**Background**

A seller of electronics kits supplies schools, university labs and clubs that teach embedded programming and flight control. It wants a mini quadcopter kit whose circuit board is also its frame, so that learners have the whole machine in view and can write their own firmware for it. Learners crash, so common repairs must be quick.

**Goals**

- Fly indoors, controlled from a phone over Wi-Fi at 10 m.
- Hover for 6 minutes on a charge without payload.
- Lift a payload of 25 g, up to 12 mm thick, and stand on a table with it fitted.
- Charge and take new firmware through one USB-C cable.
- Offer at least 20 expansion connections for 0.64 mm square pins at 2.54 mm pitch.
- Let a learner finish the kit in a 90-minute lesson with a soldering iron as the only tool.
- Let propellers and battery be changed by hand.

**Constraints**

- Ready to fly without payload: 70 g at most.
- Room with the rotors turning: 170 x 170 mm, 55 mm high.
- Survive a landing at 2 m/s without payload, and a 15 N sideways catch on a foot.
- Dry rooms only.
- 5,000 kits a year. This is a cheap product, and cost decides between otherwise equal solutions.
- The maker is an electronics assembler that buys its circuit boards in panels. There is no money for moulding tools, and the price allows only one pass through the placement line, so machine-placed parts go on one side.

**Design reasoning**

**What each rotor has to lift**

I design for 60 g ready to fly, and 85 g with the payload. Each of four rotors then carries 15 g or 21.3 g. The room limit of 170 mm sets how large the discs can be, and disc size sets the power.

With 65.5 mm propellers, 21.3 g needs an ideal 1.06 W per rotor (thrust 0.21 N times an induced 5.1 m/s). A 46 mm propeller would make a smaller craft but needs 1.5 W for the same lift. I take the larger one. On a square of 84 mm between axes, neighbouring discs clear each other by 18.5 mm and the swept square is 149.5 mm.

**Brushed motors, driven directly**

Brushless motors last longer, but four of them need 24 power switches and their drivers. A brushed coreless motor needs one MOSFET and a cut-out. At this price the brushed 7 x 20 mm motor wins, with a 0.8 ohm winding and the propeller pressed straight on its 1 mm shaft.

| Case, by calculation | Torque | Motor current |
|---|---|---|
| Hover, 60 g | 0.67 mN m | 1.0 A |
| Hover, 85 g | 0.95 mN m | 1.4 A |
| Full throttle, 3.7 V to 4.2 V | 1.3 to 1.5 mN m | 1.9 to 2.2 A |

The motor is rated at 1.1 mN m and 1.6 A. Both hover cases lie inside that; full throttle is for bursts. Full thrust at 3.7 V is about 28 g a rotor, or 112/85 = 1.3 times the loaded weight. The motor's own two sleeve bearings suffice, since the drive has no gears or belt to load the shaft sideways.

**One board, shaped as a cross**

The frame is 1.6 mm FR4. A 44.8 mm waist carries most of the circuit, and four arms taper to 6 mm. Their tips run to the corners of a 100 mm square, which leaves enough laminate beyond each motor to hold a leg.

Two copper layers would be cheaper. I take four, for the fine-pitch motion sensor and for unbroken planes that carry ground and the cell's current. All placed parts sit on top; the underside has only pads.

The radio module lies at the tail, its antenna over an 18 mm wide tab. Its antenna begins 21.5 mm behind the centre, and the battery below ends at 21.3 mm, so the pack does not cover it.

**Battery, payload and the height of the legs**

A pack on top would cover the electronics that learners need to reach, so it goes underneath on hook-and-loop pads. Two 10 mm slots in the waist take a strap for the payload.

This stack sets the leg height: 1.6 mm of pad, 8 mm of cell, 0.2 mm of tape and 12 mm of payload make 21.8 mm, and a strap of up to 1.4 mm passes under that with room for the cell to grow. The legs are 24 mm high and leave 14.2 mm under the pack.

**Holding a round motor in a flat board**

A moulded clip would need a tool. A bought rubber grommet sits in a 9.5 mm hole instead; its 6.6 mm bore squeezes the 7 mm can. Rubber alone would let the motor slide when a propeller is pressed on, so the leg reaches under the motor's cap and takes that push.

**Legs from the panel's waste**

Nylon standoffs are the obvious choice, but even an M2 screw's 2.2 mm hole would leave only 3.8 mm of a 6 mm arm, and they have to be bought. The waste between the arms is already paid for, and a leg of 20 x 27.6 mm fits in each bay.

Each leg stands on edge along its arm and straddles the grommet. Its two prongs each spring 0.45 mm outward, and their barbs catch on top of the frame. Then both tabs are soldered on both faces. The slot for the inner tab leaves at least 4.3 mm of arm.

**Landing loads**

At 2 m/s the craft carries 0.5 x 0.06 x 2² = 0.12 J. If the arms give about 4 mm, the peak is 2 x 0.12 / 0.0041 = 58 N, or 14.5 N a leg. One foot landing alone has a quarter of the stiffness, so the peak halves to 29 N, all on one arm.

The worst section is at the slot's inner end, 4.9 mm wide net and 13 mm from the motor's axis. There 29 N gives 380 N mm and 180 MPa, about half of the laminate's 350 MPa. The arms run diagonally to the board's edges, and laminate is weaker at an angle to its weave, so this needs a drop test.

**Current, leads and charging**

One 650 mAh lithium polymer cell feeds the motors directly. Each motor has a 5 A low-side MOSFET, a flyback diode and a pull-down at the gate; a stall draws about 4.5 A after losses. The USB-C socket sits flush with the nose and feeds a 0.5 A charger.

Motor leads leave on either side of the leg, loop round the grommet and end on two pads under the arm. The battery's leads loop ahead of the nose to a 2.0 mm plug on top. That loop hangs in front of the USB socket and has to be pushed aside for the cable.

**Order of assembly and repair**

1. The maker places and reflows the top side, solders the USB socket's legs and tests over USB.
2. The learner breaks out the legs, snaps them in and solders them before any rubber is near.
3. Grommets go in, then the motors from above; eight leads are soldered.
4. Pad and pack go underneath, the propellers are pressed on, and the battery is plugged in last.

Propellers have a bore 0.02 mm under the shaft's size, meant for pulling off by hand. The pack peels off. A motor needs the iron. A broken arm costs the whole board and all 24 hand-made joints, which is no quick repair. This stays open: if arms break in crash tests they must be wider at the slots, and the buyer has to be asked whether a new board is acceptable.

**Check against the brief**

| Target | Verdict |
|---|---|
| Wi-Fi at 10 m | To be tested |
| Hover 6 min | To be tested; 2.7 A x 0.1 h = 0.27 Ah of 0.65 Ah |
| Payload 25 g | To be tested; calculated thrust is 1.3 times the weight at 3.7 V, less as the cell empties |
| Payload 12 mm thick, standing | Met nominally, 14.2 mm; a 2 mm strap leaves only 0.2 mm for the cell's normal growth, about a tenth of its 8 mm, so the strap may be 1.4 mm at most, less the tolerances of pack and pad, which have to be added up before a strap is chosen, and a pack that puffs up must be replaced |
| USB-C for charge and firmware | Met in the circuit; the one socket serves the 0.5 A charger and a serial bridge |
| 20 expansion connections | Met, 24 holes of 1.0 mm |
| 90-minute lesson, iron only | To be tested; 24 joints by hand |
| Propellers and pack by hand | To be tested for the grip of the propellers and of the new battery plug; the pack peels off |
| 70 g | Met by estimate, about 60 g |
| 170 x 170 x 55 mm | Met, 149.5 x 149.5 x 45.9 mm |
| Landing at 2 m/s | To be tested; 180 MPa on one arm |
| 15 N sideways at a foot | To be tested; about 200 MPa in the leg's tabs, and the arm twists too; its stress beside the slot has to be calculated first |
| Dry rooms | Met; nothing is sealed |
| 5,000 a year, no moulds, one placement pass | Met; only board and legs are made, both from the panel, and all placed parts are on top |
| Cheap | Not costed; parts, four-layer board and placement must be priced before release |

I accept these weak spots, but not the first three:

- The battery plug is listed for 2 A but carries 2.7 A in hover and 4.7 A with payload. It comes with such packs. Pack and board need a plug and socket listed for at least 6 A steady and 9 A in bursts (four motors at 1.4 A or 2.2 A, and the controller), which may cost more and take more room at the nose; their warming and the pull by hand must be measured.
- Below 3.6 V at rest, a hard climb can reset the controller, so a red lamp calls for a landing. A learner who misses it sees the craft drop, so the controller needs a supply that rides through the sag, such as a buck-boost regulator.
- There is no current sensing. A blocked motor turns about 3.7² / 0.8 = 17 W into heat, more on a fresh cell, and only the firmware stops it automatically. Learners write that firmware, so each motor needs a cut-out in the circuit that works without it and knows a blocked motor at any throttle; a plain current limit won't do, since at half throttle a blocked motor averages half of 4.5 A, about as much as a free one at full throttle. How it can pass a start yet trip before a blocked motor can burn anyone has to be worked out; it costs parts and board room.
- The switch turns off the controller; only the plug isolates the motors.
- The rows of expansion holes are 42 mm apart, which is no multiple of 2.54 mm, so an add-on that spans them needs its own board.

The model that follows still has the 2 A plug, the supply that sags and no cut-outs, so it misses all three needs. I won't release it until all three are put right.

design.py (build123d, millimetres) builds the pieces and their assembly, and ends with product, the parts list, where each made piece names the folder of its shop programs. Its other words: bodies: what moves as one, the first standing still; joins: how the copies of a body hold; joints: a tree, each at 0 in the pose drawn; cables: drawn only; order: each copy with the way it comes from, and how far; show: about six seconds of the product at work; carries: the load of its use; yearly: how many are made in a year; spec: the ratings, loads, sizes and flows of such a product; drives: what moves each axis; tools: tool points with their payload; balances: it walks, flies, swims or balances.

FILE: design.py
"""Mini quadcopter whose circuit board is its frame. It stands on its feet, nose toward -y."""

import math

from build123d import *


# Rotor axes: direction of the arm from +x, sense from above (1 is anticlockwise), angle of the blades
MOTOR_PITCH = 84
ARM = MOTOR_PITCH / math.sqrt(2)
ROTORS = {
    "front right": (225, 1, -4),
    "rear left": (45, 1, -1.5),
    "front left": (315, -1, 0),
    "rear right": (135, -1, -1),
}

# Frame board
BOARD_T = 1.6
BOARD_SQUARE = 100
WAIST = 44.8
WAIST_FLAT = 11.4
FLANK = (29, 21)  # a point on the arc from the waist to the neck
NECK_W = 6
NECK_AT = 52
RING_D = 13.2
SEAT_D = 9.5
ROOT_R = 1
CUTTER_R = 0.5
TAIL_W = 18
TAIL_END = 27.5
STRAP_SLOT = (2.3, 10)
STRAP_SLOT_X = 19.9
STRAP_SLOT_R = 0.8
LEG_SLOT_W = 2  # the open part of the slot inside the ring
LEG_SLOT_FROM = 45.8
TAB_SLOT_W = BOARD_T + 0.1  # where the leg's tabs stand
LEG_PLAY = 0.05  # along the arm, at each tab
LAND_MARGIN = 0.35  # from the legs' solder lands to a routed edge
BREAK_OFF_AT = (9.6, 28.6)  # stubs of the panel's tabs, along the side flanks and along the front and rear ones
BREAK_OFF = (3.5, 0.25)
PERFORATION = (0.55, 0.8, 4)  # diameter, pitch and number
PIN_PITCH = 2.54  # standard 0.1 inch header
PIN_HOLE = 1
PIN_COUNT = 6
PIN_ROW_X = 21
PIN_FIRST_Y = 19.9
LEAD_PAD_AT = 43.8
LEAD_PAD_PITCH = 2
SPARE_SOCKET_AT = 38.3  # pads for a 1.25 mm socket that is not fitted
RANGE_PADS_AT = (-18, -18.2)  # first of the pads for an optional range sensor
FLOW_PADS_AT = (-2.5 * PIN_PITCH, 6)  # first of the pads for an optional flow sensor

# Leg: across from the motor's axis, and down from the board's underside
LEG_H = 24
EAR_OUT = 10
TAB_IN = 7.9
TAB_H = 3.6
BARB_PLAY = 0.1  # over the frame
BARB_LAND = 0.3
BARB_ANGLE = 22  # of its lead-in
TAB_CHAMFER = 0.4
EAR_DROP = 3
SHANK = (8, 4.5)
KNEE_DROP = 12
SHIN = (7.1, 18)
FOOT_W = 9.6
FOOT_R = 1
SADDLE_W = 13.8
SADDLE_DROP = 2.2
POCKET_W = 7.6
MOTOR_DROP = 7.2
RELIEF_R = 0.8
SLIT_W = 1.2
WINDOW = [(3, 10.7), (3.9, 13.3), (2.3, 19.5)]

# Grommet
GROMMET_D = 13.4
GROMMET_FLANGE = 2
GROMMET_BORE = 6.6  # the can squeezes its neck by 14 %
GROMMET_R = 1.4
GROMMET_LEAD_IN = 0.5

# Coreless motor 7 x 20; z = 0 is the can's front face
CAN_D = 7
CAN_L = 20
CAN_WALL = 0.3
CAN_R = 0.4
RIM_WALL = 0.15
COLLAR = (3, 1.8)
TUBE_D = 2.4
TUBE_L = 14.5
BUSH_D = 1.9
BUSH_L = 1.6
BUSH_PLAY = 0.04
MAGNET = (4.7, 12)
WINDING = (5.1, 6, 14.6)  # bore, outside and length
DISC_TOP = -15
DISC_T = 0.8
COMMUTATOR_D = 1.8
COMMUTATOR_L = 2.6
SEGMENTS = 5
SEGMENT_GAP = (0.3, 0.1)
SHAFT_D = 1
SHAFT_OUT = 5
CAP_T = 1.4
CAP_FLOOR = 0.8
CAP_DIMPLE = (2.4, 0.2)
CRIMP = (0.8, 0.7, 0.3)
POST = (1, 1.6, 1.8)
BRUSH = (3.2, 0.1, 0.6)
BRUSH_SET = 0.03  # sprung this far onto the commutator
MOTOR_OHMS = 0.8
LEAD_D = 0.7
LEAD_SPREAD = 1.7

# Propeller; z = 0 is the middle plane of the blades
PROP_D = 65.5
PROP_ABOVE_CAN = 4.7
HUB_D = 3.6
HUB_BELOW = 3.7
HUB_ABOVE = 4.4
HUB_BAND = 1.6  # the blades grow out of this straight band
HUB_DRAFT = 2
HUB_CROWN_R = 1
PROP_BORE = SHAFT_D - 0.02  # pushed on and pulled off by hand
BORE_LEAD_IN = 0.4
TIP_W = 3.3
TIP_FLARE = 35  # of the corners that round the tip
TIP_R = 0.8
PITCH = 28  # advance in a turn
ROOT_ANGLE = 25  # the steepest that a blade stands
CAMBER = 0.04  # of the chord
TRAILING_T = 0.25
# Radius and chord in plan; greatest thickness
BLADE = [(1, 2.6, 1.3), (5, 5.6, 1.1), (10, 6.9, 0.9), (16, 7.4, 0.8), (22, 6.9, 0.7), (28, 5.6, 0.6), (PROP_D / 2, 3.7, 0.5)]
# The aerofoil from its round nose to its trailing edge: share of the chord, and share of the thickness there
AEROFOIL = [(0.02, 0.39), (0.08, 0.72), (0.18, 0.94), (0.3, 1), (0.5, 0.86), (0.75, 0.48), (1, 0)]
PIP = (5, 1.4, 0.9)

# Battery; z = 0 is the face that sticks to the pad
CELL_W = 25
CELL_T = 8
CELL_FRONT = -15
CELL_REAR = 20.7
CELL_R = 1.2
CELL_END_R = 0.8
SEAM = (0.5, 5)
SEAM_FRONT = -19.5
SEAM_REAR = 21.3
TERRACE_T = 0.5
HEAD_W = 21.5
HEAD_FRONT = -21.8
HEAD_R = 1.6
FILM_T = 0.05
LAP_END = -6
THREAD = (0.3, 0.22)
THREAD_PITCH = 1.3
THREADS = 17
PAD = (20, 30, 1.6)  # hook tape and loop tape, mated
PAD_BACKING = 0.3
PILE_INSET = 0.5
PAD_R = 2
PAD_Y = 2.5
POWER_LEAD_D = 1.7
POWER_LEAD_Y = -20.5  # where the leads leave the side of the head

# Battery plug to Molex 51005-0200, the 2.0 mm plug of such packs, and its MX2.0 side-entry socket; y = 0 is the socket's mouth
SOCKET_AT = (-12.6, -24.4)
SOCKET = (7.9, 6, 5)
ANCHOR = (0.2, 3, 2.5)
ANCHOR_FOOT = 1
ANCHOR_Y = 4.2
SOCKET_ROOM = 4.8
WAY_PITCH = 2
CONTACT = 0.5
CONTACT_L = 3.3
CONTACT_GRIP = 0.04  # the plug's sleeves are this much tighter than the pins
SOLDER_TAIL = 2.6
PLUG_LEAD_IN = 0.3
PLUG = (4.4, 3.2)
PLUG_OUT = 4
PLUG_Z = 2.5
PLUG_PLAY = 0.05
KEY = (1, 0.5)
CRIMP_ROOM = (1.5, 2.2, 3)  # for each contact's crimp on the soft silicone lead
GRIP = (1, 1.2)  # length and height of the ridge for a fingernail
GRIP_FROM = 0.5

# USB-C socket, flush with the nose, to the USB Type-C standard; y = 0 is its mouth
USB_AT = (0, -WAIST / 2)
USB_MOUTH = (8.34, 2.56)
USB_DEPTH = 6.2
USB_TONGUE = (6.69, 4.45, 0.7)
USB_WALL = 0.3
USB_L = 7.3
USB_LEG_X = 4.32
USB_LEGS = [(2.6, 1.2), (6.78, 1.7)]  # distance behind the mouth and length of the slot
USB_LEG_SLOT = 0.6
USB_LEG_DROP = 1
USB_PEG = (2.89, 6.25, 0.65)

# Radio module ESP32-S3-WROOM-1, its antenna over the tail tab; y = 0 is the antenna's end
MODULE = (18, 25.5, 0.8)
SHIELD = (15.8, 17.6, 2.3)
SHIELD_WALL = 0.2
ANTENNA_L = 6
CASTELLATION = (0.55, 1.27)  # diameter and pitch
CASTELLATIONS = (14, 12)  # along each side and across the end
CASTELLATION_FROM = 1.5
SHIELD_FROM = 1
MEANDER = (14.9, 4.4, 0.05)
MEANDER_TRACK = 0.5
MEANDER_TURNS = 8
CHIPS = [((-2, -15), (7, 7, 0.85)), ((4.6, -18), (4, 5, 1.5))]  # processor and flash memory

# Parts that are placed with the circuit
SWITCH_AT = (11, -18.6)  # its knob stands up, clear of the USB socket
SWITCH_H = 5.5
IMU_AT = (0, -3.2)
BUTTON_AT = (14.5, 9)  # reset on the one side and boot on the other, behind a strap's way

# Heights above the floor
UNDERSIDE = LEG_H
TOPSIDE = UNDERSIDE + BOARD_T
CAN_FRONT = UNDERSIDE - MOTOR_DROP + CAN_L
CELL_TOP = UNDERSIDE - PAD[2]

LOW = (Align.CENTER, Align.CENTER, Align.MIN)
HIGH = (Align.CENTER, Align.CENTER, Align.MAX)


def on_arm(angle, along, across=0):
    """The place (x, y) that lies along and across the arm that points toward angle."""
    c, s = math.cos(math.radians(angle)), math.sin(math.radians(angle))
    return along * c - across * s, along * s + across * c


def make_frame_board():
    neck = on_arm(45, NECK_AT, -NECK_W / 2)
    # The round corners of slot and notch meet those of the leg's jaws, and so centre the leg on the motor
    beside = CUTTER_R - (TAB_SLOT_W - BOARD_T) / 2
    slot_end = TAB_IN - LEG_PLAY - 2 * CUTTER_R + math.sqrt(CUTTER_R**2 - beside**2)
    diagonal = Plane((0, 0, 0), z_dir=(1, -1, 0))
    with BuildPart() as board:
        with BuildSketch() as plan:
            with BuildLine():
                Line((WAIST / 2, 0), (WAIST / 2, WAIST_FLAT / 2))
                flank = ThreePointArc((WAIST / 2, WAIST_FLAT / 2), FLANK, neck)
                Polyline(neck, on_arm(45, BOARD_SQUARE, -NECK_W / 2), on_arm(45, BOARD_SQUARE), (0, 0), (WAIST / 2, 0))
            make_face()
            mirror(about=diagonal)
            # Each tab of the panel breaks along its perforation
            for edge, distance, outward in zip((flank.edge(), flank.edge().mirror(diagonal)), BREAK_OFF_AT, (-1, 1)):
                share = distance / edge.length
                with Locations(Location(edge @ share, math.degrees(math.atan2((edge % share).Y, (edge % share).X)))):
                    Rectangle(BREAK_OFF[0], 2 * BREAK_OFF[1])
                    with Locations((0, outward * BREAK_OFF[1])), GridLocations(PERFORATION[1], 0, PERFORATION[2], 1):
                        Circle(PERFORATION[0] / 2, mode=Mode.SUBTRACT)
            mirror(about=Plane.YZ)
            mirror(about=Plane.XZ)
            Rectangle(BOARD_SQUARE, BOARD_SQUARE, mode=Mode.INTERSECT)
            with PolarLocations(ARM, 4, 45):
                Circle(RING_D / 2)
            Rectangle(TAIL_W, TAIL_END, align=(Align.CENTER, Align.MIN))
            on_ring = lambda v: abs(math.dist((abs(v.X), abs(v.Y)), on_arm(45, ARM)) - RING_D / 2) < 0.01
            fillet(plan.vertices().filter_by(on_ring), ROOT_R)
            fillet(plan.vertices().filter_by(lambda v: abs(abs(v.X) - TAIL_W / 2) < 0.01 and v.Y < TAIL_END - 1), CUTTER_R)
            with PolarLocations(ARM, 4, 45):
                Circle(SEAT_D / 2, mode=Mode.SUBTRACT)
                # Each leg stands in a slot inside the ring and a notch outside it
                with Locations((-EAR_OUT, 0)):
                    RectangleRounded(ARM - EAR_OUT - LEG_SLOT_FROM, LEG_SLOT_W, CUTTER_R, align=(Align.MAX, Align.CENTER), mode=Mode.SUBTRACT)
                with GridLocations(2 * slot_end + EAR_OUT / 2, 0, 2, 1):
                    RectangleRounded(EAR_OUT / 2, TAB_SLOT_W, CUTTER_R, mode=Mode.SUBTRACT)
            with GridLocations(2 * STRAP_SLOT_X, 0, 2, 1):
                RectangleRounded(*STRAP_SLOT, STRAP_SLOT_R, mode=Mode.SUBTRACT)
        extrude(amount=BOARD_T)
        with GridLocations(2 * PIN_ROW_X, 2 * PIN_FIRST_Y - (PIN_COUNT - 1) * PIN_PITCH, 2, 2):
            with GridLocations(0, PIN_PITCH, 1, PIN_COUNT):
                Hole(PIN_HOLE / 2)
        # Holes for the pegs and legs of the USB socket
        with Locations((USB_AT[0], USB_AT[1] + USB_PEG[1])), GridLocations(2 * USB_PEG[0], 0, 2, 1):
            Hole(USB_PEG[2] / 2)
        with BuildSketch():
            for back, length in USB_LEGS:
                with Locations((USB_AT[0], USB_AT[1] + back)), GridLocations(2 * USB_LEG_X, 0, 2, 1):
                    SlotOverall(length, USB_LEG_SLOT, rotation=90)
        extrude(amount=BOARD_T, mode=Mode.SUBTRACT)
    return board.part


def make_leg():
    """Lies flat as it is routed: y runs up the leg, and y = 0 bears on the frame's underside. Its two prongs spring apart as their barbs pass the frame."""
    jaw = BOARD_T + BARB_PLAY
    barb_top = (SADDLE_W / 2 + (TAB_H - jaw - BARB_LAND) * math.tan(math.radians(BARB_ANGLE)), TAB_H)
    with BuildPart() as leg:
        with BuildSketch() as profile:
            with BuildLine():
                Polyline((0, -MOTOR_DROP), (POCKET_W / 2, -MOTOR_DROP), (POCKET_W / 2, -SADDLE_DROP), (SADDLE_W / 2, -SADDLE_DROP),
                         (SADDLE_W / 2, jaw + BARB_LAND), barb_top, (EAR_OUT, TAB_H), (EAR_OUT, -EAR_DROP),
                         (SHANK[0], -SHANK[1]), (SHANK[0], -KNEE_DROP))
                ThreePointArc((SHANK[0], -KNEE_DROP), (SHIN[0], -SHIN[1]), (FOOT_W / 2, -LEG_H))
                Polyline((FOOT_W / 2, -LEG_H), (0, -LEG_H), (0, -MOTOR_DROP))
            make_face()
            corners = lambda *places: profile.vertices().filter_by(lambda v: any(math.dist((v.X, v.Y), p) < 0.01 for p in places))
            fillet(corners((FOOT_W / 2, -LEG_H), (SHANK[0], -SHANK[1])), FOOT_R)
            fillet(corners((SADDLE_W / 2, -SADDLE_DROP), (POCKET_W / 2, -SADDLE_DROP), (EAR_OUT, -EAR_DROP)), CUTTER_R)
            chamfer(corners((EAR_OUT, TAB_H)), TAB_CHAMFER)
            # The jaw that takes the frame, between shoulder and barb
            with Locations((TAB_IN, 0)):
                RectangleRounded(TAB_IN / 2, jaw, CUTTER_R, align=(Align.MAX, Align.MIN), mode=Mode.SUBTRACT)
            # A cutter relief, so that the motor seats on a flat edge
            with Locations((POCKET_W / 2 + RELIEF_R / 4, RELIEF_R - MOTOR_DROP)):
                Circle(RELIEF_R, mode=Mode.SUBTRACT)
            with Locations((POCKET_W / 2, -MOTOR_DROP)):
                Rectangle(RELIEF_R / 4, RELIEF_R, align=(Align.MIN, Align.MIN), mode=Mode.SUBTRACT)
            mirror(about=Plane.YZ)
            with BuildSketch(mode=Mode.SUBTRACT) as window:
                Polygon(*[(x, -y) for x, y in WINDOW[::-1]], *[(-x, -y) for x, y in WINDOW], align=None)
                fillet(window.vertices(), RELIEF_R)
            Rectangle(SLIT_W, WINDOW[1][1], align=(Align.CENTER, Align.MAX), mode=Mode.SUBTRACT)
        extrude(amount=BOARD_T)
    return leg.part


def make_grommet():
    """The frame lies in the groove, from z = 0 up."""
    with BuildPart() as grommet:
        with Locations((0, 0, -GROMMET_FLANGE), (0, 0, BOARD_T)):
            Cylinder(GROMMET_D / 2, GROMMET_FLANGE, align=LOW)
        rims = grommet.edges().filter_by(GeomType.CIRCLE).sort_by(Axis.Z)
        fillet([rims[0], rims[-1]], GROMMET_R)
        Cylinder(SEAT_D / 2, BOARD_T, align=LOW)
        Hole(GROMMET_BORE / 2)
        fillet(grommet.edges().filter_by(GeomType.CIRCLE).filter_by(lambda e: abs(e.radius - GROMMET_BORE / 2) < 0.01), GROMMET_LEAD_IN)
    return grommet.part


def make_motor_can():
    with BuildPart() as can:
        Cylinder(CAN_D / 2, CAN_L, align=HIGH)
        fillet(can.edges().group_by(Axis.Z)[-1], CAN_R)
        with Locations((0, 0, -CAN_WALL)):
            Cylinder(CAN_D / 2 - CAN_WALL, CAN_L, align=HIGH, mode=Mode.SUBTRACT)
        Cylinder(COLLAR[0] / 2, COLLAR[1], align=HIGH)
        Hole(TUBE_D / 2)
        # The cap seats on a step in the rim, and four lugs are crimped over it
        with Locations((0, 0, -CAN_L)):
            Cylinder(CAN_D / 2 - RIM_WALL, CAP_T, align=LOW, mode=Mode.SUBTRACT)
            with PolarLocations(CAN_D / 2 - RIM_WALL / 2, 4, 45):
                Box(*CRIMP, align=(Align.MAX, Align.CENTER, Align.MIN))
    return can.part


def make_motor_tube():
    with BuildPart() as tube:
        Cylinder(TUBE_D / 2, TUBE_L, align=HIGH)
        Hole(BUSH_D / 2)
    return tube.part


def make_motor_bearing():
    with BuildPart() as bush:
        Cylinder(BUSH_D / 2, BUSH_L, align=HIGH)
        Hole((SHAFT_D + BUSH_PLAY) / 2)
    return bush.part


def make_motor_magnet():
    with BuildPart() as magnet:
        with Locations((0, 0, -TUBE_L)):
            Cylinder(MAGNET[0] / 2, MAGNET[1], align=LOW)
        Hole(TUBE_D / 2, CAN_L)
    return magnet.part


def make_motor_shaft():
    with BuildPart() as shaft:
        with Locations((0, 0, SHAFT_OUT)):
            Cylinder(SHAFT_D / 2, SHAFT_OUT + CAN_L - CAP_FLOOR, align=HIGH)
        chamfer(shaft.edges().group_by(Axis.Z)[-1], 0.1)
        fillet(shaft.edges().group_by(Axis.Z)[0], 0.3)  # the end that runs on the cap
    return shaft.part


def make_motor_winding():
    with BuildPart() as winding:
        with Locations((0, 0, DISC_TOP - DISC_T)):
            Cylinder(WINDING[1] / 2, WINDING[2], align=LOW)
        Hole(WINDING[0] / 2, CAN_L)
    return winding.part


def make_motor_commutator():
    with BuildPart() as commutator:
        with Locations((0, 0, DISC_TOP)):
            Cylinder(WINDING[0] / 2, DISC_T, align=HIGH)
        with Locations((0, 0, DISC_TOP - DISC_T)):
            Cylinder(COMMUTATOR_D / 2, COMMUTATOR_L, align=HIGH)
            with PolarLocations(COMMUTATOR_D / 2, SEGMENTS):
                Box(*SEGMENT_GAP, COMMUTATOR_L, align=HIGH, mode=Mode.SUBTRACT)
        Hole(SHAFT_D / 2, CAN_L)
    return commutator.part


def make_motor_cap():
    with BuildPart() as cap:
        with Locations((0, 0, -CAN_L)):
            Cylinder(CAN_D / 2 - RIM_WALL, CAP_T, align=LOW)
            Cylinder(CAP_DIMPLE[0] / 2, CAP_DIMPLE[1], align=LOW, mode=Mode.SUBTRACT)
            with PolarLocations(CAN_D / 2 - RIM_WALL / 2, 4, 45):
                Box(*CRIMP, align=(Align.MAX, Align.CENTER, Align.MIN), mode=Mode.SUBTRACT)
            with GridLocations(0, 2 * LEAD_SPREAD, 1, 2):
                Cylinder(LEAD_D / 2 + 0.05, CAP_T, align=LOW, mode=Mode.SUBTRACT)
        with Locations((0, 0, CAP_FLOOR - CAN_L)):
            Cylinder(COMMUTATOR_D / 2, CAP_T, align=LOW, mode=Mode.SUBTRACT)
        # A post for each brush
        with Locations((0, 0, CAP_T - CAN_L)):
            with PolarLocations(0, 2):
                with Locations((BRUSH[0] / 2 + POST[0] / 2, COMMUTATOR_D / 2)):
                    Box(*POST, align=LOW)
    return cap.part


def make_motor_brush():
    """A spring ribbon from its post past the commutator, with a tag over the lead's hole."""
    with BuildPart() as brush:
        with Locations((0, COMMUTATOR_D / 2 - BRUSH_SET, CAP_T - CAN_L)):
            with Locations((0, 0, POST[2] / 3)):
                Box(*BRUSH, align=(Align.CENTER, Align.MIN, Align.MIN))
            with Locations((BRUSH[0] / 2, 0, 0)):
                Box(BRUSH[1], POST[1] / 2, POST[2], align=(Align.MAX, Align.MIN, Align.MIN))
        with Locations((BRUSH[0] / 2, LEAD_SPREAD, CAP_T - CAN_L)):
            Box(BRUSH[0] / 2 + LEAD_D, LEAD_D + 0.3, BRUSH[1], align=(Align.MAX, Align.CENTER, Align.MIN))
    return brush.part


def camber_line(radius, chord, sense, share):
    """The point (y, z) of a blade's middle line that lies that share of the chord behind the leading edge."""
    slope = min(PITCH / (2 * math.pi * radius), math.tan(math.radians(ROOT_ANGLE)))
    return sense * chord * (0.5 - share), chord * (slope * (0.5 - share) + 4 * CAMBER * share * (1 - share))


def aerofoil(radius, chord, thick, sense):
    """A blade's section: from the trailing edge over the back, round the nose and along the face."""
    back, face = [], []
    for share, fullness in AEROFOIL:
        y, z = camber_line(radius, chord, sense, share)
        land = TRAILING_T * min(2 * share, 1) ** 2
        half = (land + (thick - land) * fullness) / 2
        back.append((y, z + half))
        face.append((y, z - half))
    return [*back[::-1], camber_line(radius, chord, sense, 0), *face]


def make_propeller(sense):
    with BuildPart() as blade:
        for radius, chord, thick in BLADE:
            with BuildSketch(Plane.YZ.offset(radius)):
                with BuildLine():
                    section = Spline(*aerofoil(radius, chord, thick, sense))
                    Line(section @ 1, section @ 0)
                make_face()
        loft()
        with BuildSketch() as outline:
            root = TIP_W / 2 + PROP_D / 2 * math.tan(math.radians(TIP_FLARE))
            Polygon((0, -root), (PROP_D / 2, -TIP_W / 2), (PROP_D / 2, TIP_W / 2), (0, root), align=None)
            fillet(outline.vertices().group_by(Axis.X)[-1], TIP_R)
        extrude(amount=HUB_ABOVE, both=True, mode=Mode.INTERSECT)
        if sense < 0:
            with Locations((PIP[0], 0, CAMBER * BLADE[1][1])):
                Cone(PIP[1] / 2, PIP[1] / 3, PIP[2], align=LOW)
    with BuildPart() as propeller:
        with BuildSketch(Plane.XZ) as hub:
            slim = lambda z: HUB_D / 2 - (z - HUB_BAND) * math.tan(math.radians(HUB_DRAFT))
            Polygon((0, -HUB_BELOW), (slim(HUB_BELOW), -HUB_BELOW), (HUB_D / 2, -HUB_BAND), (HUB_D / 2, HUB_BAND),
                    (slim(HUB_ABOVE), HUB_ABOVE), (0, HUB_ABOVE), align=None)
            fillet(hub.vertices().group_by(Axis.Y)[-1].sort_by(Axis.X)[-1], HUB_CROWN_R)
        revolve(axis=Axis.Z)
        with PolarLocations(0, 2):
            add(blade.part)
        # The bore's floor stops on the shaft's end
        with BuildSketch(Plane.XY.offset(SHAFT_OUT - PROP_ABOVE_CAN)):
            Circle(PROP_BORE / 2)
        extrude(amount=-SHAFT_OUT, mode=Mode.SUBTRACT)
        with Locations((0, 0, -HUB_BELOW)):
            mouth = PROP_BORE / 2 + BORE_LEAD_IN
            Cone(mouth, 0, mouth, align=LOW, mode=Mode.SUBTRACT)
    return propeller.part


def make_propeller_ccw():
    return make_propeller(1)


def make_propeller_cw():
    return make_propeller(-1)


def make_battery_cell():
    with BuildPart() as cell:
        with Locations((0, CELL_FRONT, 0)):
            Box(CELL_W - 2 * SEAM[0], CELL_REAR - CELL_FRONT, CELL_T, align=(Align.CENTER, Align.MIN, Align.MAX))
        fillet(cell.edges().filter_by(Axis.Y), CELL_R)
        fillet(cell.faces().sort_by(Axis.Y)[-1].edges(), CELL_END_R)
        # The foil's side seams are folded up; its top seam carries the tabs
        with Locations((0, SEAM_FRONT, -CELL_T / 2)):
            with GridLocations(CELL_W - SEAM[0], 0, 2, 1):
                Box(SEAM[0], SEAM_REAR - SEAM_FRONT, SEAM[1], align=(Align.CENTER, Align.MIN, Align.CENTER))
            Box(CELL_W, CELL_FRONT - SEAM_FRONT, TERRACE_T, align=(Align.CENTER, Align.MIN, Align.CENTER))
    return cell.part


def make_battery_head():
    """The green wrap over the cell's tabs, its protection board and the roots of the leads."""
    with BuildPart() as head:
        with Locations((0, CELL_FRONT, 0)):
            Box(HEAD_W, CELL_FRONT - HEAD_FRONT, CELL_T, align=(Align.CENTER, Align.MAX, Align.MAX))
        fillet(head.edges().filter_by(Axis.X).group_by(Axis.Y)[0], HEAD_R)
        add(make_battery_cell(), mode=Mode.SUBTRACT)
    return head.part


def make_battery_tape():
    """Filament tape: glass threads along the pack and round both its ends, on a film that laps behind the head."""
    with BuildPart() as thread:
        with BuildSketch(Plane.YZ):
            for grow, mode in ((THREAD[1], Mode.ADD), (0, Mode.SUBTRACT)):
                with BuildSketch(mode=mode) as side:
                    with Locations((HEAD_FRONT - grow, -HEAD_R)):
                        Rectangle(CELL_REAR - HEAD_FRONT + 2 * grow, CELL_T - HEAD_R + grow, align=(Align.MIN, Align.MAX))
                    for end, radius in ((0, HEAD_R), (-1, CELL_END_R)):
                        fillet(side.vertices().group_by(Axis.Y)[0].sort_by(Axis.X)[end], radius + grow)
        extrude(amount=THREAD[0] / 2, both=True)
    with BuildPart() as tape:
        with GridLocations(THREAD_PITCH, 0, THREADS, 1):
            add(thread.part)
        with Locations((0, CELL_FRONT, -CELL_T)):
            Box(HEAD_W, CELL_REAR - CELL_END_R - CELL_FRONT, FILM_T, align=(Align.CENTER, Align.MIN, Align.MAX))
            Box(HEAD_W, LAP_END - CELL_FRONT, 2 * FILM_T, align=(Align.CENTER, Align.MIN, Align.MAX))
    return tape.part


def make_battery_pad():
    """Hook tape under the frame and loop tape on the pack; their meshed pile is one block"""
    with BuildPart() as pad:
        with BuildSketch(Plane.XY, Plane.XY.offset(PAD[2] - PAD_BACKING)):
            RectangleRounded(PAD[0], PAD[1], PAD_R)
        extrude(amount=PAD_BACKING)
        with BuildSketch():
            RectangleRounded(PAD[0] - 2 * PILE_INSET, PAD[1] - 2 * PILE_INSET, PAD_R - PILE_INSET)
        extrude(amount=PAD[2])
    return pad.part


def make_battery_socket():
    with BuildPart() as socket:
        Box(*SOCKET, align=(Align.CENTER, Align.MIN, Align.MIN))
        with Locations((0, 0, PLUG_Z)):
            Box(PLUG[0] + 2 * PLUG_PLAY, SOCKET_ROOM, PLUG[1] + 2 * PLUG_PLAY, align=(Align.CENTER, Align.MIN, Align.CENTER), mode=Mode.SUBTRACT)
        mouth = socket.faces().sort_by(Axis.Y)[0].inner_wires()[0]
        chamfer(mouth.edges(), PLUG_LEAD_IN)
        with Locations((0, 0, PLUG_Z)):
            Box(KEY[0] + 2 * PLUG_PLAY, SOCKET_ROOM, SOCKET[2], align=(Align.CENTER, Align.MIN, Align.MIN), mode=Mode.SUBTRACT)
        # Two pins in the mouth, and their solder tails behind
        with GridLocations(WAY_PITCH, 0, 2, 1):
            with Locations((0, SOCKET_ROOM, PLUG_Z)):
                Box(CONTACT, CONTACT_L, CONTACT, align=(Align.CENTER, Align.MAX, Align.CENTER))
            with Locations((0, SOCKET[1], 0)):
                Box(CONTACT, SOLDER_TAIL, CONTACT / 2, align=(Align.CENTER, Align.MIN, Align.MIN))
        # An anchor on each side, soldered by its foot, takes the pull of the plug
        with Locations((0, ANCHOR_Y, 0)), PolarLocations(SOCKET[0] / 2, 2):
            Box(*ANCHOR, align=(Align.MIN, Align.CENTER, Align.MIN))
            Box(ANCHOR_FOOT, ANCHOR[1], ANCHOR[0], align=(Align.MIN, Align.CENTER, Align.MIN))
    return socket.part


def make_battery_plug():
    with BuildPart() as plug:
        with Locations((0, -PLUG_OUT, PLUG_Z)):
            Box(PLUG[0], PLUG_OUT + SOCKET_ROOM, PLUG[1], align=(Align.CENTER, Align.MIN, Align.CENTER))
            chamfer(plug.faces().sort_by(Axis.Y)[-1].edges(), PLUG_LEAD_IN)
            Box(KEY[0], PLUG_OUT + SOCKET_ROOM - PLUG_LEAD_IN, PLUG[1] / 2 + KEY[1], align=(Align.CENTER, Align.MIN, Align.MIN))
            with Locations((0, GRIP_FROM, PLUG[1] / 2)):
                Box(PLUG[0], *GRIP, align=(Align.CENTER, Align.MIN, Align.MIN))
        with GridLocations(WAY_PITCH, 0, 2, 1):
            with Locations((0, SOCKET_ROOM, PLUG_Z)):
                Box(CONTACT - CONTACT_GRIP, CONTACT_L + PLUG_LEAD_IN, CONTACT, align=(Align.CENTER, Align.MAX, Align.CENTER), mode=Mode.SUBTRACT)
            with Locations((0, -PLUG_OUT, PLUG_Z)):
                Box(CRIMP_ROOM[0], CRIMP_ROOM[2], CRIMP_ROOM[1], align=(Align.CENTER, Align.MIN, Align.CENTER), mode=Mode.SUBTRACT)
    return plug.part


def make_usb_shell():
    with BuildPart() as shell:
        with BuildSketch(Plane.XZ):
            with Locations((0, USB_MOUTH[1] / 2 + USB_WALL)):
                SlotOverall(USB_MOUTH[0] + 2 * USB_WALL, USB_MOUTH[1] + 2 * USB_WALL)
                SlotOverall(*USB_MOUTH, mode=Mode.SUBTRACT)
        extrude(amount=-USB_L)
        for back, length in USB_LEGS:
            with Locations((0, back, -USB_LEG_DROP)), GridLocations(2 * USB_LEG_X, 0, 2, 1):
                Box(USB_WALL - 0.04, length - 0.4, USB_LEG_DROP + USB_WALL + USB_MOUTH[1] / 2, align=LOW)
    return shell.part


def make_usb_tongue():
    middle = USB_MOUTH[1] / 2 + USB_WALL
    with BuildPart() as tongue:
        with BuildSketch(Plane.XZ.offset(-USB_DEPTH)):
            with Locations((0, middle)):
                SlotOverall(*USB_MOUTH)
        extrude(amount=USB_DEPTH - USB_L)
        with Locations((0, USB_DEPTH, middle)):
            Box(*USB_TONGUE, align=(Align.CENTER, Align.MAX, Align.CENTER))
        chamfer(tongue.faces().sort_by(Axis.Y)[0].edges(), 0.15)
    return tongue.part


def make_radio_module():
    width, length, thick = MODULE
    diameter, pitch = CASTELLATION
    step = (MEANDER[0] - MEANDER_TRACK) / MEANDER_TURNS
    with BuildPart() as module:
        Box(*MODULE, align=(Align.CENTER, Align.MAX, Align.MIN))
        with Locations((0, CASTELLATION_FROM + (CASTELLATIONS[0] - 1) * pitch / 2 - length)), GridLocations(width, pitch, 2, CASTELLATIONS[0]):
            Hole(diameter / 2)
        with Locations((0, -length)), GridLocations(pitch, 0, CASTELLATIONS[1], 1):
            Hole(diameter / 2)
        # The antenna's meander stands proud under the mask
        with BuildSketch(Plane.XY.offset(thick)), Locations((0, -ANTENNA_L / 2)):
            Rectangle(MEANDER[0], MEANDER[1])
            for side in (-1, 1):
                with Locations((side * step / 2, side * MEANDER_TRACK)), GridLocations(2 * step, 0, MEANDER_TURNS // 2, 1):
                    Rectangle(step - MEANDER_TRACK, MEANDER[1], mode=Mode.SUBTRACT)
        extrude(amount=MEANDER[2])
        for place, sides in CHIPS:
            with Locations((*place, thick)):
                Box(*sides, align=LOW)
    return module.part


def make_radio_shield():
    with BuildPart() as shield:
        with Locations((0, SHIELD_FROM - MODULE[1], MODULE[2])):
            Box(*SHIELD, align=(Align.CENTER, Align.MIN, Align.MIN))
        fillet(shield.edges() - shield.faces().sort_by(Axis.Z)[0].edges(), 2 * SHIELD_WALL)
        offset(amount=-SHIELD_WALL, openings=shield.faces().sort_by(Axis.Z)[0])
    return shield.part


def at_rotor(name, z, turn=None):
    """On that rotor's axis at height z, with x along the arm, or turned as given."""
    angle = ROTORS[name][0]
    return Location((*on_arm(angle, ARM), z), (0, 0, angle if turn is None else turn))


if __name__ == "__main__":
    leg, grommet = make_leg(), make_grommet()
    can, tube, bearing, magnet = make_motor_can(), make_motor_tube(), make_motor_bearing(), make_motor_magnet()
    shaft, winding, commutator = make_motor_shaft(), make_motor_winding(), make_motor_commutator()
    cap, brush = make_motor_cap(), make_motor_brush()
    ccw, cw = make_propeller_ccw(), make_propeller_cw()
    motors = [at_rotor(name, CAN_FRONT) for name in ROTORS]
    propellers = [at_rotor(name, CAN_FRONT + PROP_ABOVE_CAN, blades) for name, (_, _, blades) in ROTORS.items()]
    on_edge = Rot(90, 0, 0) * Pos(0, 0, -BOARD_T / 2)
    assembly = Compound(children=[
        Pos(0, 0, UNDERSIDE) * make_frame_board(),  # Frame board-1
        *[at_rotor(name, UNDERSIDE) * on_edge * leg for name in ROTORS],  # Leg
        *[at_rotor(name, UNDERSIDE) * grommet for name in ROTORS],  # Grommet
        *[place * can for place in motors],  # Motor can
        *[place * tube for place in motors],  # Motor tube
        *[place * Pos(0, 0, z) * bearing for place in motors for z in (0, BUSH_L - TUBE_L)],  # Motor bearing
        *[place * magnet for place in motors],  # Motor magnet
        *[place * cap for place in motors[:2]],  # Motor cap green
        *[place * cap for place in motors[2:]],  # Motor cap grey
        *[place * Rot(0, 0, turn) * brush for place in motors for turn in (0, 180)],  # Motor brush
        *[place * shaft for place in motors],  # Motor shaft
        *[place * winding for place in motors],  # Motor winding
        *[place * commutator for place in motors],  # Motor commutator
        *[place * ccw for place in propellers[:2]],  # Propeller CCW
        *[place * cw for place in propellers[2:]],  # Propeller CW
        Pos(0, PAD_Y, CELL_TOP) * make_battery_pad(),  # Battery pad-1
        Pos(0, 0, CELL_TOP) * make_battery_cell(),  # Battery cell-1
        Pos(0, 0, CELL_TOP) * make_battery_head(),  # Battery head-1
        Pos(0, 0, CELL_TOP) * make_battery_tape(),  # Battery tape-1
        Pos(0, TAIL_END, TOPSIDE) * make_radio_module(),  # Radio module-1
        Pos(0, TAIL_END, TOPSIDE) * make_radio_shield(),  # Radio shield-1
        Pos(*USB_AT, TOPSIDE) * make_usb_shell(),  # USB socket-1
        Pos(*USB_AT, TOPSIDE) * make_usb_tongue(),  # USB tongue-1
        Pos(*SOCKET_AT, TOPSIDE) * make_battery_socket(),  # Battery socket-1
        Pos(*SOCKET_AT, TOPSIDE) * make_battery_plug(),  # Battery plug-1
    ])

MOTOR = f"brushed coreless drone motor 720, 3.7 V, {MOTOR_OHMS} ohm, 48000 rpm unloaded, 1 mm shaft"
BATTERY = "lithium polymer pouch cell 802540, 3.7 V, 650 mAh, 30 C, with 20 A protection board and two 22 AWG silicone leads"
HOOK_AND_LOOP = "self-adhesive hook-and-loop pads 20 x 30, low profile, a mated pair"
AIRSCREW = "two-blade drone propeller 65 mm, for a 1 mm shaft"
RADIO = "Wi-Fi module ESP32-S3-WROOM-1, 3.3 V, with printed antenna"
USB = "USB-C socket, 16 pins, surface mount with four legs"
NUMBER = {name: k for k, name in enumerate(ROTORS, 1)}
PROPELLER = dict(zip(ROTORS, ("Propeller CCW-1", "Propeller CCW-2", "Propeller CW-1", "Propeller CW-2")))
CAP = dict(zip(ROTORS, ("Motor cap green-1", "Motor cap green-2", "Motor cap grey-1", "Motor cap grey-2")))

SLEEVE = {"red": "#e23a2e plastic", "blue": "#1479c9 plastic", "white": "white plastic", "black": "black plastic"}

# Each motor lead's colour, and the bottom and the belly of its slack loop: along the arm, across it, below the frame
MOTOR_LEADS = {
    "front right": [("white", (62, 3.5, 14), (57, 5, 10)), ("black", (62, -4, 14), (56, -4.5, 10))],
    "rear left": [("white", (61, 4, 16), (55, 5, 12)), ("black", (61, -3, 14), (55.5, -4.5, 10))],
    "front left": [("red", (61, 3, 14), (54.5, 4.5, 10)), ("blue", (61, -3.5, 13.5), (57, -5.5, 10))],
    "rear right": [("red", (60.5, 4.5, 14), (57, 7.5, 10)), ("blue", (62, -4, 16.5), (54.5, -5.5, 12))],
}
# The loops of the battery's leads ahead of the nose: x, y and height above the frame's underside
POWER_LEADS = {
    "red": [(-12.8, -25.2, -6.5), (-8, -32, -6), (-0.5, -38.5, -1.5), (-4.5, -43, 2.5), (-11, -36, 4)],
    "black": [(-14.5, -25, -3.5), (-7.5, -29.5, -4.5), (-1, -37.5, -4.5), (-5, -42, -1), (-12.7, -34.5, 3.5)],
}


def motor_lead(name, colour, bottom, belly):
    """From the brush's tag, out through the cap and round the grommet to its pad under the arm."""
    angle, side = ROTORS[name][0], math.copysign(1, belly[1])
    place = lambda along, across, drop: [*on_arm(angle, along, across), UNDERSIDE - drop]
    return {"d": LEAD_D, "finish": SLEEVE[colour], "through": [
        ["frame", place(ARM, side * LEAD_SPREAD, MOTOR_DROP - CAP_T), [0, 0, -1]],
        ["frame", place(ARM, side * LEAD_SPREAD, MOTOR_DROP + 1), [0, 0, -1]],
        ["frame", place(*bottom)],
        ["frame", place(*belly)],
        ["frame", place(LEAD_PAD_AT, side * LEAD_PAD_PITCH / 2, LEAD_D / 2), [*on_arm(angle, -1, -side * 0.2), 0.2]],
    ]}


def power_lead(colour, side):
    """From the side of the battery's head, round its loop and into the plug."""
    loop = POWER_LEADS[colour]
    way = [SOCKET_AT[0] + side * WAY_PITCH / 2, SOCKET_AT[1] - PLUG_OUT, TOPSIDE + PLUG_Z]
    return {"d": POWER_LEAD_D, "finish": SLEEVE[colour], "through": [
        ["frame", [-HEAD_W / 2, POWER_LEAD_Y, UNDERSIDE + loop[0][2]], [-1, -1, 0]],
        *[["frame", [x, y, UNDERSIDE + z]] for x, y, z in loop],
        ["frame", way, [0, 1, 0]],
    ]}


def turned(*turns):
    """Each rotor's angle after so many turns in its own sense."""
    return {name: 360 * sense * count for (name, (_, sense, _)), count in zip(ROTORS.items(), turns)}


product = {
    "name": "PCB-frame mini quadcopter",
    "yearly": 5000,
    "pieces": {
        "Frame board": {"folder": "frame_board", "material": "FR4", "finish": "black plastic"},
        "Leg": {"folder": "leg", "material": "FR4", "finish": "black plastic"},
        "Propeller CCW": {"bought": f"{AIRSCREW}, anticlockwise", "material": "PP", "finish": "black plastic"},
        "Propeller CW": {"bought": f"{AIRSCREW}, clockwise", "material": "PP", "finish": "black plastic"},
        "Battery pad": {"bought": HOOK_AND_LOOP, "material": "PA6", "finish": "black plastic", "grams": 0.4},
        "Grommet": {"bought": "rubber grommet for a 7 mm motor, for a 9.5 mm hole in a 1.6 mm panel", "material": "rubber", "finish": "black rubber", "grams": 0.55},
        "Motor can": {"bought": MOTOR, "material": "steel, nickel plated", "finish": "nickel", "grams": 1.2},
        "Motor tube": {"bought": MOTOR, "material": "brass", "finish": "brass", "grams": 0.2},
        "Motor bearing": {"bought": MOTOR, "material": "sintered bronze", "finish": "bronze", "grams": 0.02},
        "Motor magnet": {"bought": MOTOR, "material": "neodymium magnet", "finish": "nickel", "grams": 1.15},
        "Motor cap green": {"bought": MOTOR, "material": "PA6", "finish": "#7ab51d plastic", "grams": 0.06},
        "Motor cap grey": {"bought": MOTOR, "material": "PA6", "finish": "#a59c8c plastic", "grams": 0.06},
        "Motor brush": {"bought": MOTOR, "material": "silver alloy", "finish": "silver", "grams": 0.005},
        "Motor shaft": {"bought": MOTOR, "material": "stainless steel", "finish": "steel", "grams": 0.15},
        "Motor winding": {"bought": MOTOR, "material": "copper", "finish": "copper", "grams": 0.7},
        "Motor commutator": {"bought": MOTOR, "material": "silver alloy on plastic", "finish": "silver", "grams": 0.05},
        "Battery cell": {"bought": BATTERY, "material": "foil pouch, lithium polymer", "finish": "#cfd0cd plastic", "grams": 16},
        "Battery head": {"bought": BATTERY, "material": "circuit board under tape", "finish": "#1f5a50 plastic", "grams": 2},
        "Battery tape": {"bought": BATTERY, "material": "filament tape", "finish": "#dcdcd8 plastic", "grams": 0.2},
        "Radio module": {"bought": RADIO, "material": "FR4", "finish": "black plastic", "grams": 1.3},
        "Radio shield": {"bought": RADIO, "material": "nickel silver", "finish": "nickel", "grams": 0.7},
        "USB socket": {"bought": USB, "material": "stainless steel", "finish": "nickel", "grams": 0.45},
        "USB tongue": {"bought": USB, "material": "PA6", "finish": "black plastic", "grams": 0.15},
        "Battery socket": {"bought": "MX2.0 socket for a Molex 51005 plug, two ways, surface mount, side entry", "material": "PA6", "finish": "white plastic", "grams": 0.3},
        "Battery plug": {"bought": "crimp plug Molex 51005-0200, two ways at 2.0 mm", "material": "PA6", "finish": "white plastic", "grams": 0.2},
    },
    "bodies": {
        "frame": ["Frame board-1"],
        **{f"{name} rotor": [f"Motor shaft-{k}", f"Motor winding-{k}", f"Motor commutator-{k}", PROPELLER[name]] for name, k in NUMBER.items()},
    },
    "joins": [
        *[[f"Leg-{k}", "Frame board-1", how] for k in NUMBER.values() for how in ("snap", "solder")],
        *[[f"Motor can-{k}", f"Grommet-{k}", "press"] for k in NUMBER.values()],
        *[[PROPELLER[name], f"Motor shaft-{k}", "press"] for name, k in NUMBER.items()],
        # The pad's two backings and the pack's tapes hold by their own acrylic adhesive; for a change of pack, the loops peel off the hooks
        ["Battery pad-1", "Frame board-1", "glue"],
        ["Battery cell-1", "Battery pad-1", "glue"],
        ["Battery head-1", "Battery cell-1", "glue"],
        ["Battery tape-1", "Battery cell-1", "glue"],
        ["USB tongue-1", "USB socket-1", "crimp"],
        *[[part, "Frame board-1", "solder"] for part in ("Radio module-1", "USB socket-1", "Battery socket-1")],
        ["Battery plug-1", "Battery socket-1", "press"],  # held by its spring contacts, and pulled out by hand
    ],
    "joints": [{"name": name, "type": "hinge", "on": "frame", "moves": f"{name} rotor", "at": [*on_arm(angle, ARM), CAN_FRONT], "axis": [0, 0, 1]}
               for name, (angle, _, _) in ROTORS.items()],
    # Direct drive at 0.72 mN m an ampere: rated at 1.6 A, peak at stall, speed with the propeller on a fresh cell.
    # Each rotor, by calculation:     rpm    mN m   A     g of thrust   A from the pack
    #   hover at 60 g               15,700   0.67  1.0   15            2.7
    #   hover at 85 g, with payload 18,700   0.95  1.4   21.3          4.7
    #   full throttle at 3.7 V      21,600   1.3   1.9   28            7.6   in bursts
    #   full throttle at 4.2 V      23,500   1.5   2.2   33.5          8.9   in bursts
    "drives": [{"joint": name, "by": [f"Motor can-{k}", f"Motor shaft-{k}"], "rated": 0.0011, "peak": 0.0031, "speed": 140000} for name, k in NUMBER.items()],
    # A payload lies under the pack, in a strap through the frame's slots
    "tools": [{"on": "Battery tape-1", "at": [0, 0, CELL_TOP - CELL_T - THREAD[1]], "payload_kg": 0.025}],
    "balances": True,
    # Rails
    #   VBAT  from the cell (19.5 A), by its two 22 AWG leads and the plug, on an inner plane. The cell is flown from 4.2 down to 3.6 V at rest,
    #         where the red lamp calls for a landing. All four motors switched on at standstill draw 15 A, under the 20 A of its protection board, the only fuse.
    #         The plug is the one that such packs come with, and is listed for 2 A: by estimate it warms 8 K in hover and 25 K with the payload.
    #   VBUS  5 V, 1 A from the USB-C socket, clamped with both data lines by a TVS array; it enables the charger
    #   VSYS  4.6 V, 1 A from VBUS by a 3 A Schottky diode, else 0.5 A from VBAT by a P-channel MOSFET: regulator and charger.
    #         On USB the charger puts 0.5 A into the cell, while a thermistor over the pack reads 6 to 42 C; without USB it sleeps.
    #   +3V3  0.5 A from a 1 A regulator on VSYS: radio module, inertial sensor, serial bridge, lamps and expansion holes.
    #         At full throttle on a 3.6 V cell VBAT sags to 3.15 V, and this rail to 3.05 V; the module needs 3.0.
    # Motors: each hangs on VBAT and a 5 A low-side MOSFET on its arm (4.5 A at stall), with a 3 A flyback diode, by two 30 AWG leads (white or red is plus).
    #   The gates are IO9 (front right), IO1 (rear left), IO47 (front left) and IO4 (rear right). There are no brakes or encoders.
    # Sensors: the MPU-6050 on I2C (IO10, IO11) and the cell's divider on IO8, all in the board's copper.
    # Stop: the controller's firmware cuts all four gates when the craft tumbles, as it does on a blocked rotor, or when the link is lost.
    #   The slide switch disables the regulator, and the pull-downs then hold the gates off; the plug isolates the cell.
    "cables": [
        *[motor_lead(name, *lead) for name, pair in MOTOR_LEADS.items() for lead in pair],
        power_lead("red", 1),
        power_lead("black", -1),
    ],
    "order": [
        {"put": ["Frame board-1"]},
        {"put": ["Radio module-1", "Radio shield-1"], "from": [0, 0, 1], "travel": 10},
        {"put": ["USB socket-1", "USB tongue-1"], "from": [0, 0, 1], "travel": 10},
        {"put": ["Battery socket-1"], "from": [0, 0, 1], "travel": 10},
        {"put": [f"Leg-{k}" for k in NUMBER.values()], "from": [0, 0, -1], "travel": 8},
        # The legs are soldered on both faces of the frame here, before any rubber is near
        {"put": [f"Grommet-{k}" for k in NUMBER.values()], "from": [0, 0, 1], "travel": 8},
        *[{"put": [*(f"Motor {part}-{k}" for part in ("can", "tube", "magnet", "shaft", "winding", "commutator")), CAP[name],
                   *(f"Motor {part}-{n}" for part in ("bearing", "brush") for n in (2 * k - 1, 2 * k))], "from": [0, 0, 1], "travel": 15}
          for name, k in NUMBER.items()],
        # The motors' leads are soldered to the arms here
        {"put": ["Battery pad-1"], "from": [0, 0, -1], "travel": 30},
        {"put": ["Battery cell-1", "Battery head-1", "Battery tape-1"], "from": [0, 0, -1], "travel": 30},
        {"put": list(PROPELLER.values()), "from": [0, 0, 1], "travel": 10},
        {"put": ["Battery plug-1"], "from": [0, -1, 0], "travel": 10},
    ],
    "show": [
        {"light": True, "seconds": 0.5},
        {"move": turned(1, 1, 1, 1), "seconds": 1, "steady": True},
        {"move": turned(5, 5, 5, 5), "seconds": 1.5, "steady": True},
        {"move": turned(8, 10, 8, 10), "seconds": 1.5, "steady": True},
        {"move": turned(13, 15, 11, 13), "seconds": 1.5, "steady": True},
    ],
    "carries": [{"on": ["Frame board-1"], "newtons": 0.25}],
    "spec": {
        "grams": 60,
        "volts": 3.7,
        "watts": 33,  # at full throttle; 10 in hover
        "run_hours": 0.1,  # in hover
        "loads": [
            *[{"on": f"Motor can-{k}", "newtons": 0.33, "way": [0, 0, 1]} for k in NUMBER.values()],  # full thrust
            {"on": "Frame board-1", "newtons": 58, "way": [0, 0, -1], "at": [0, 0, TOPSIDE]},  # landing at 2 m/s
            {"on": "Leg-1", "newtons": 15, "way": [1, -1, 0], "at": [*on_arm(ROTORS["front right"][0], ARM), 0]},  # a foot that catches sideways
        ],
    },
}
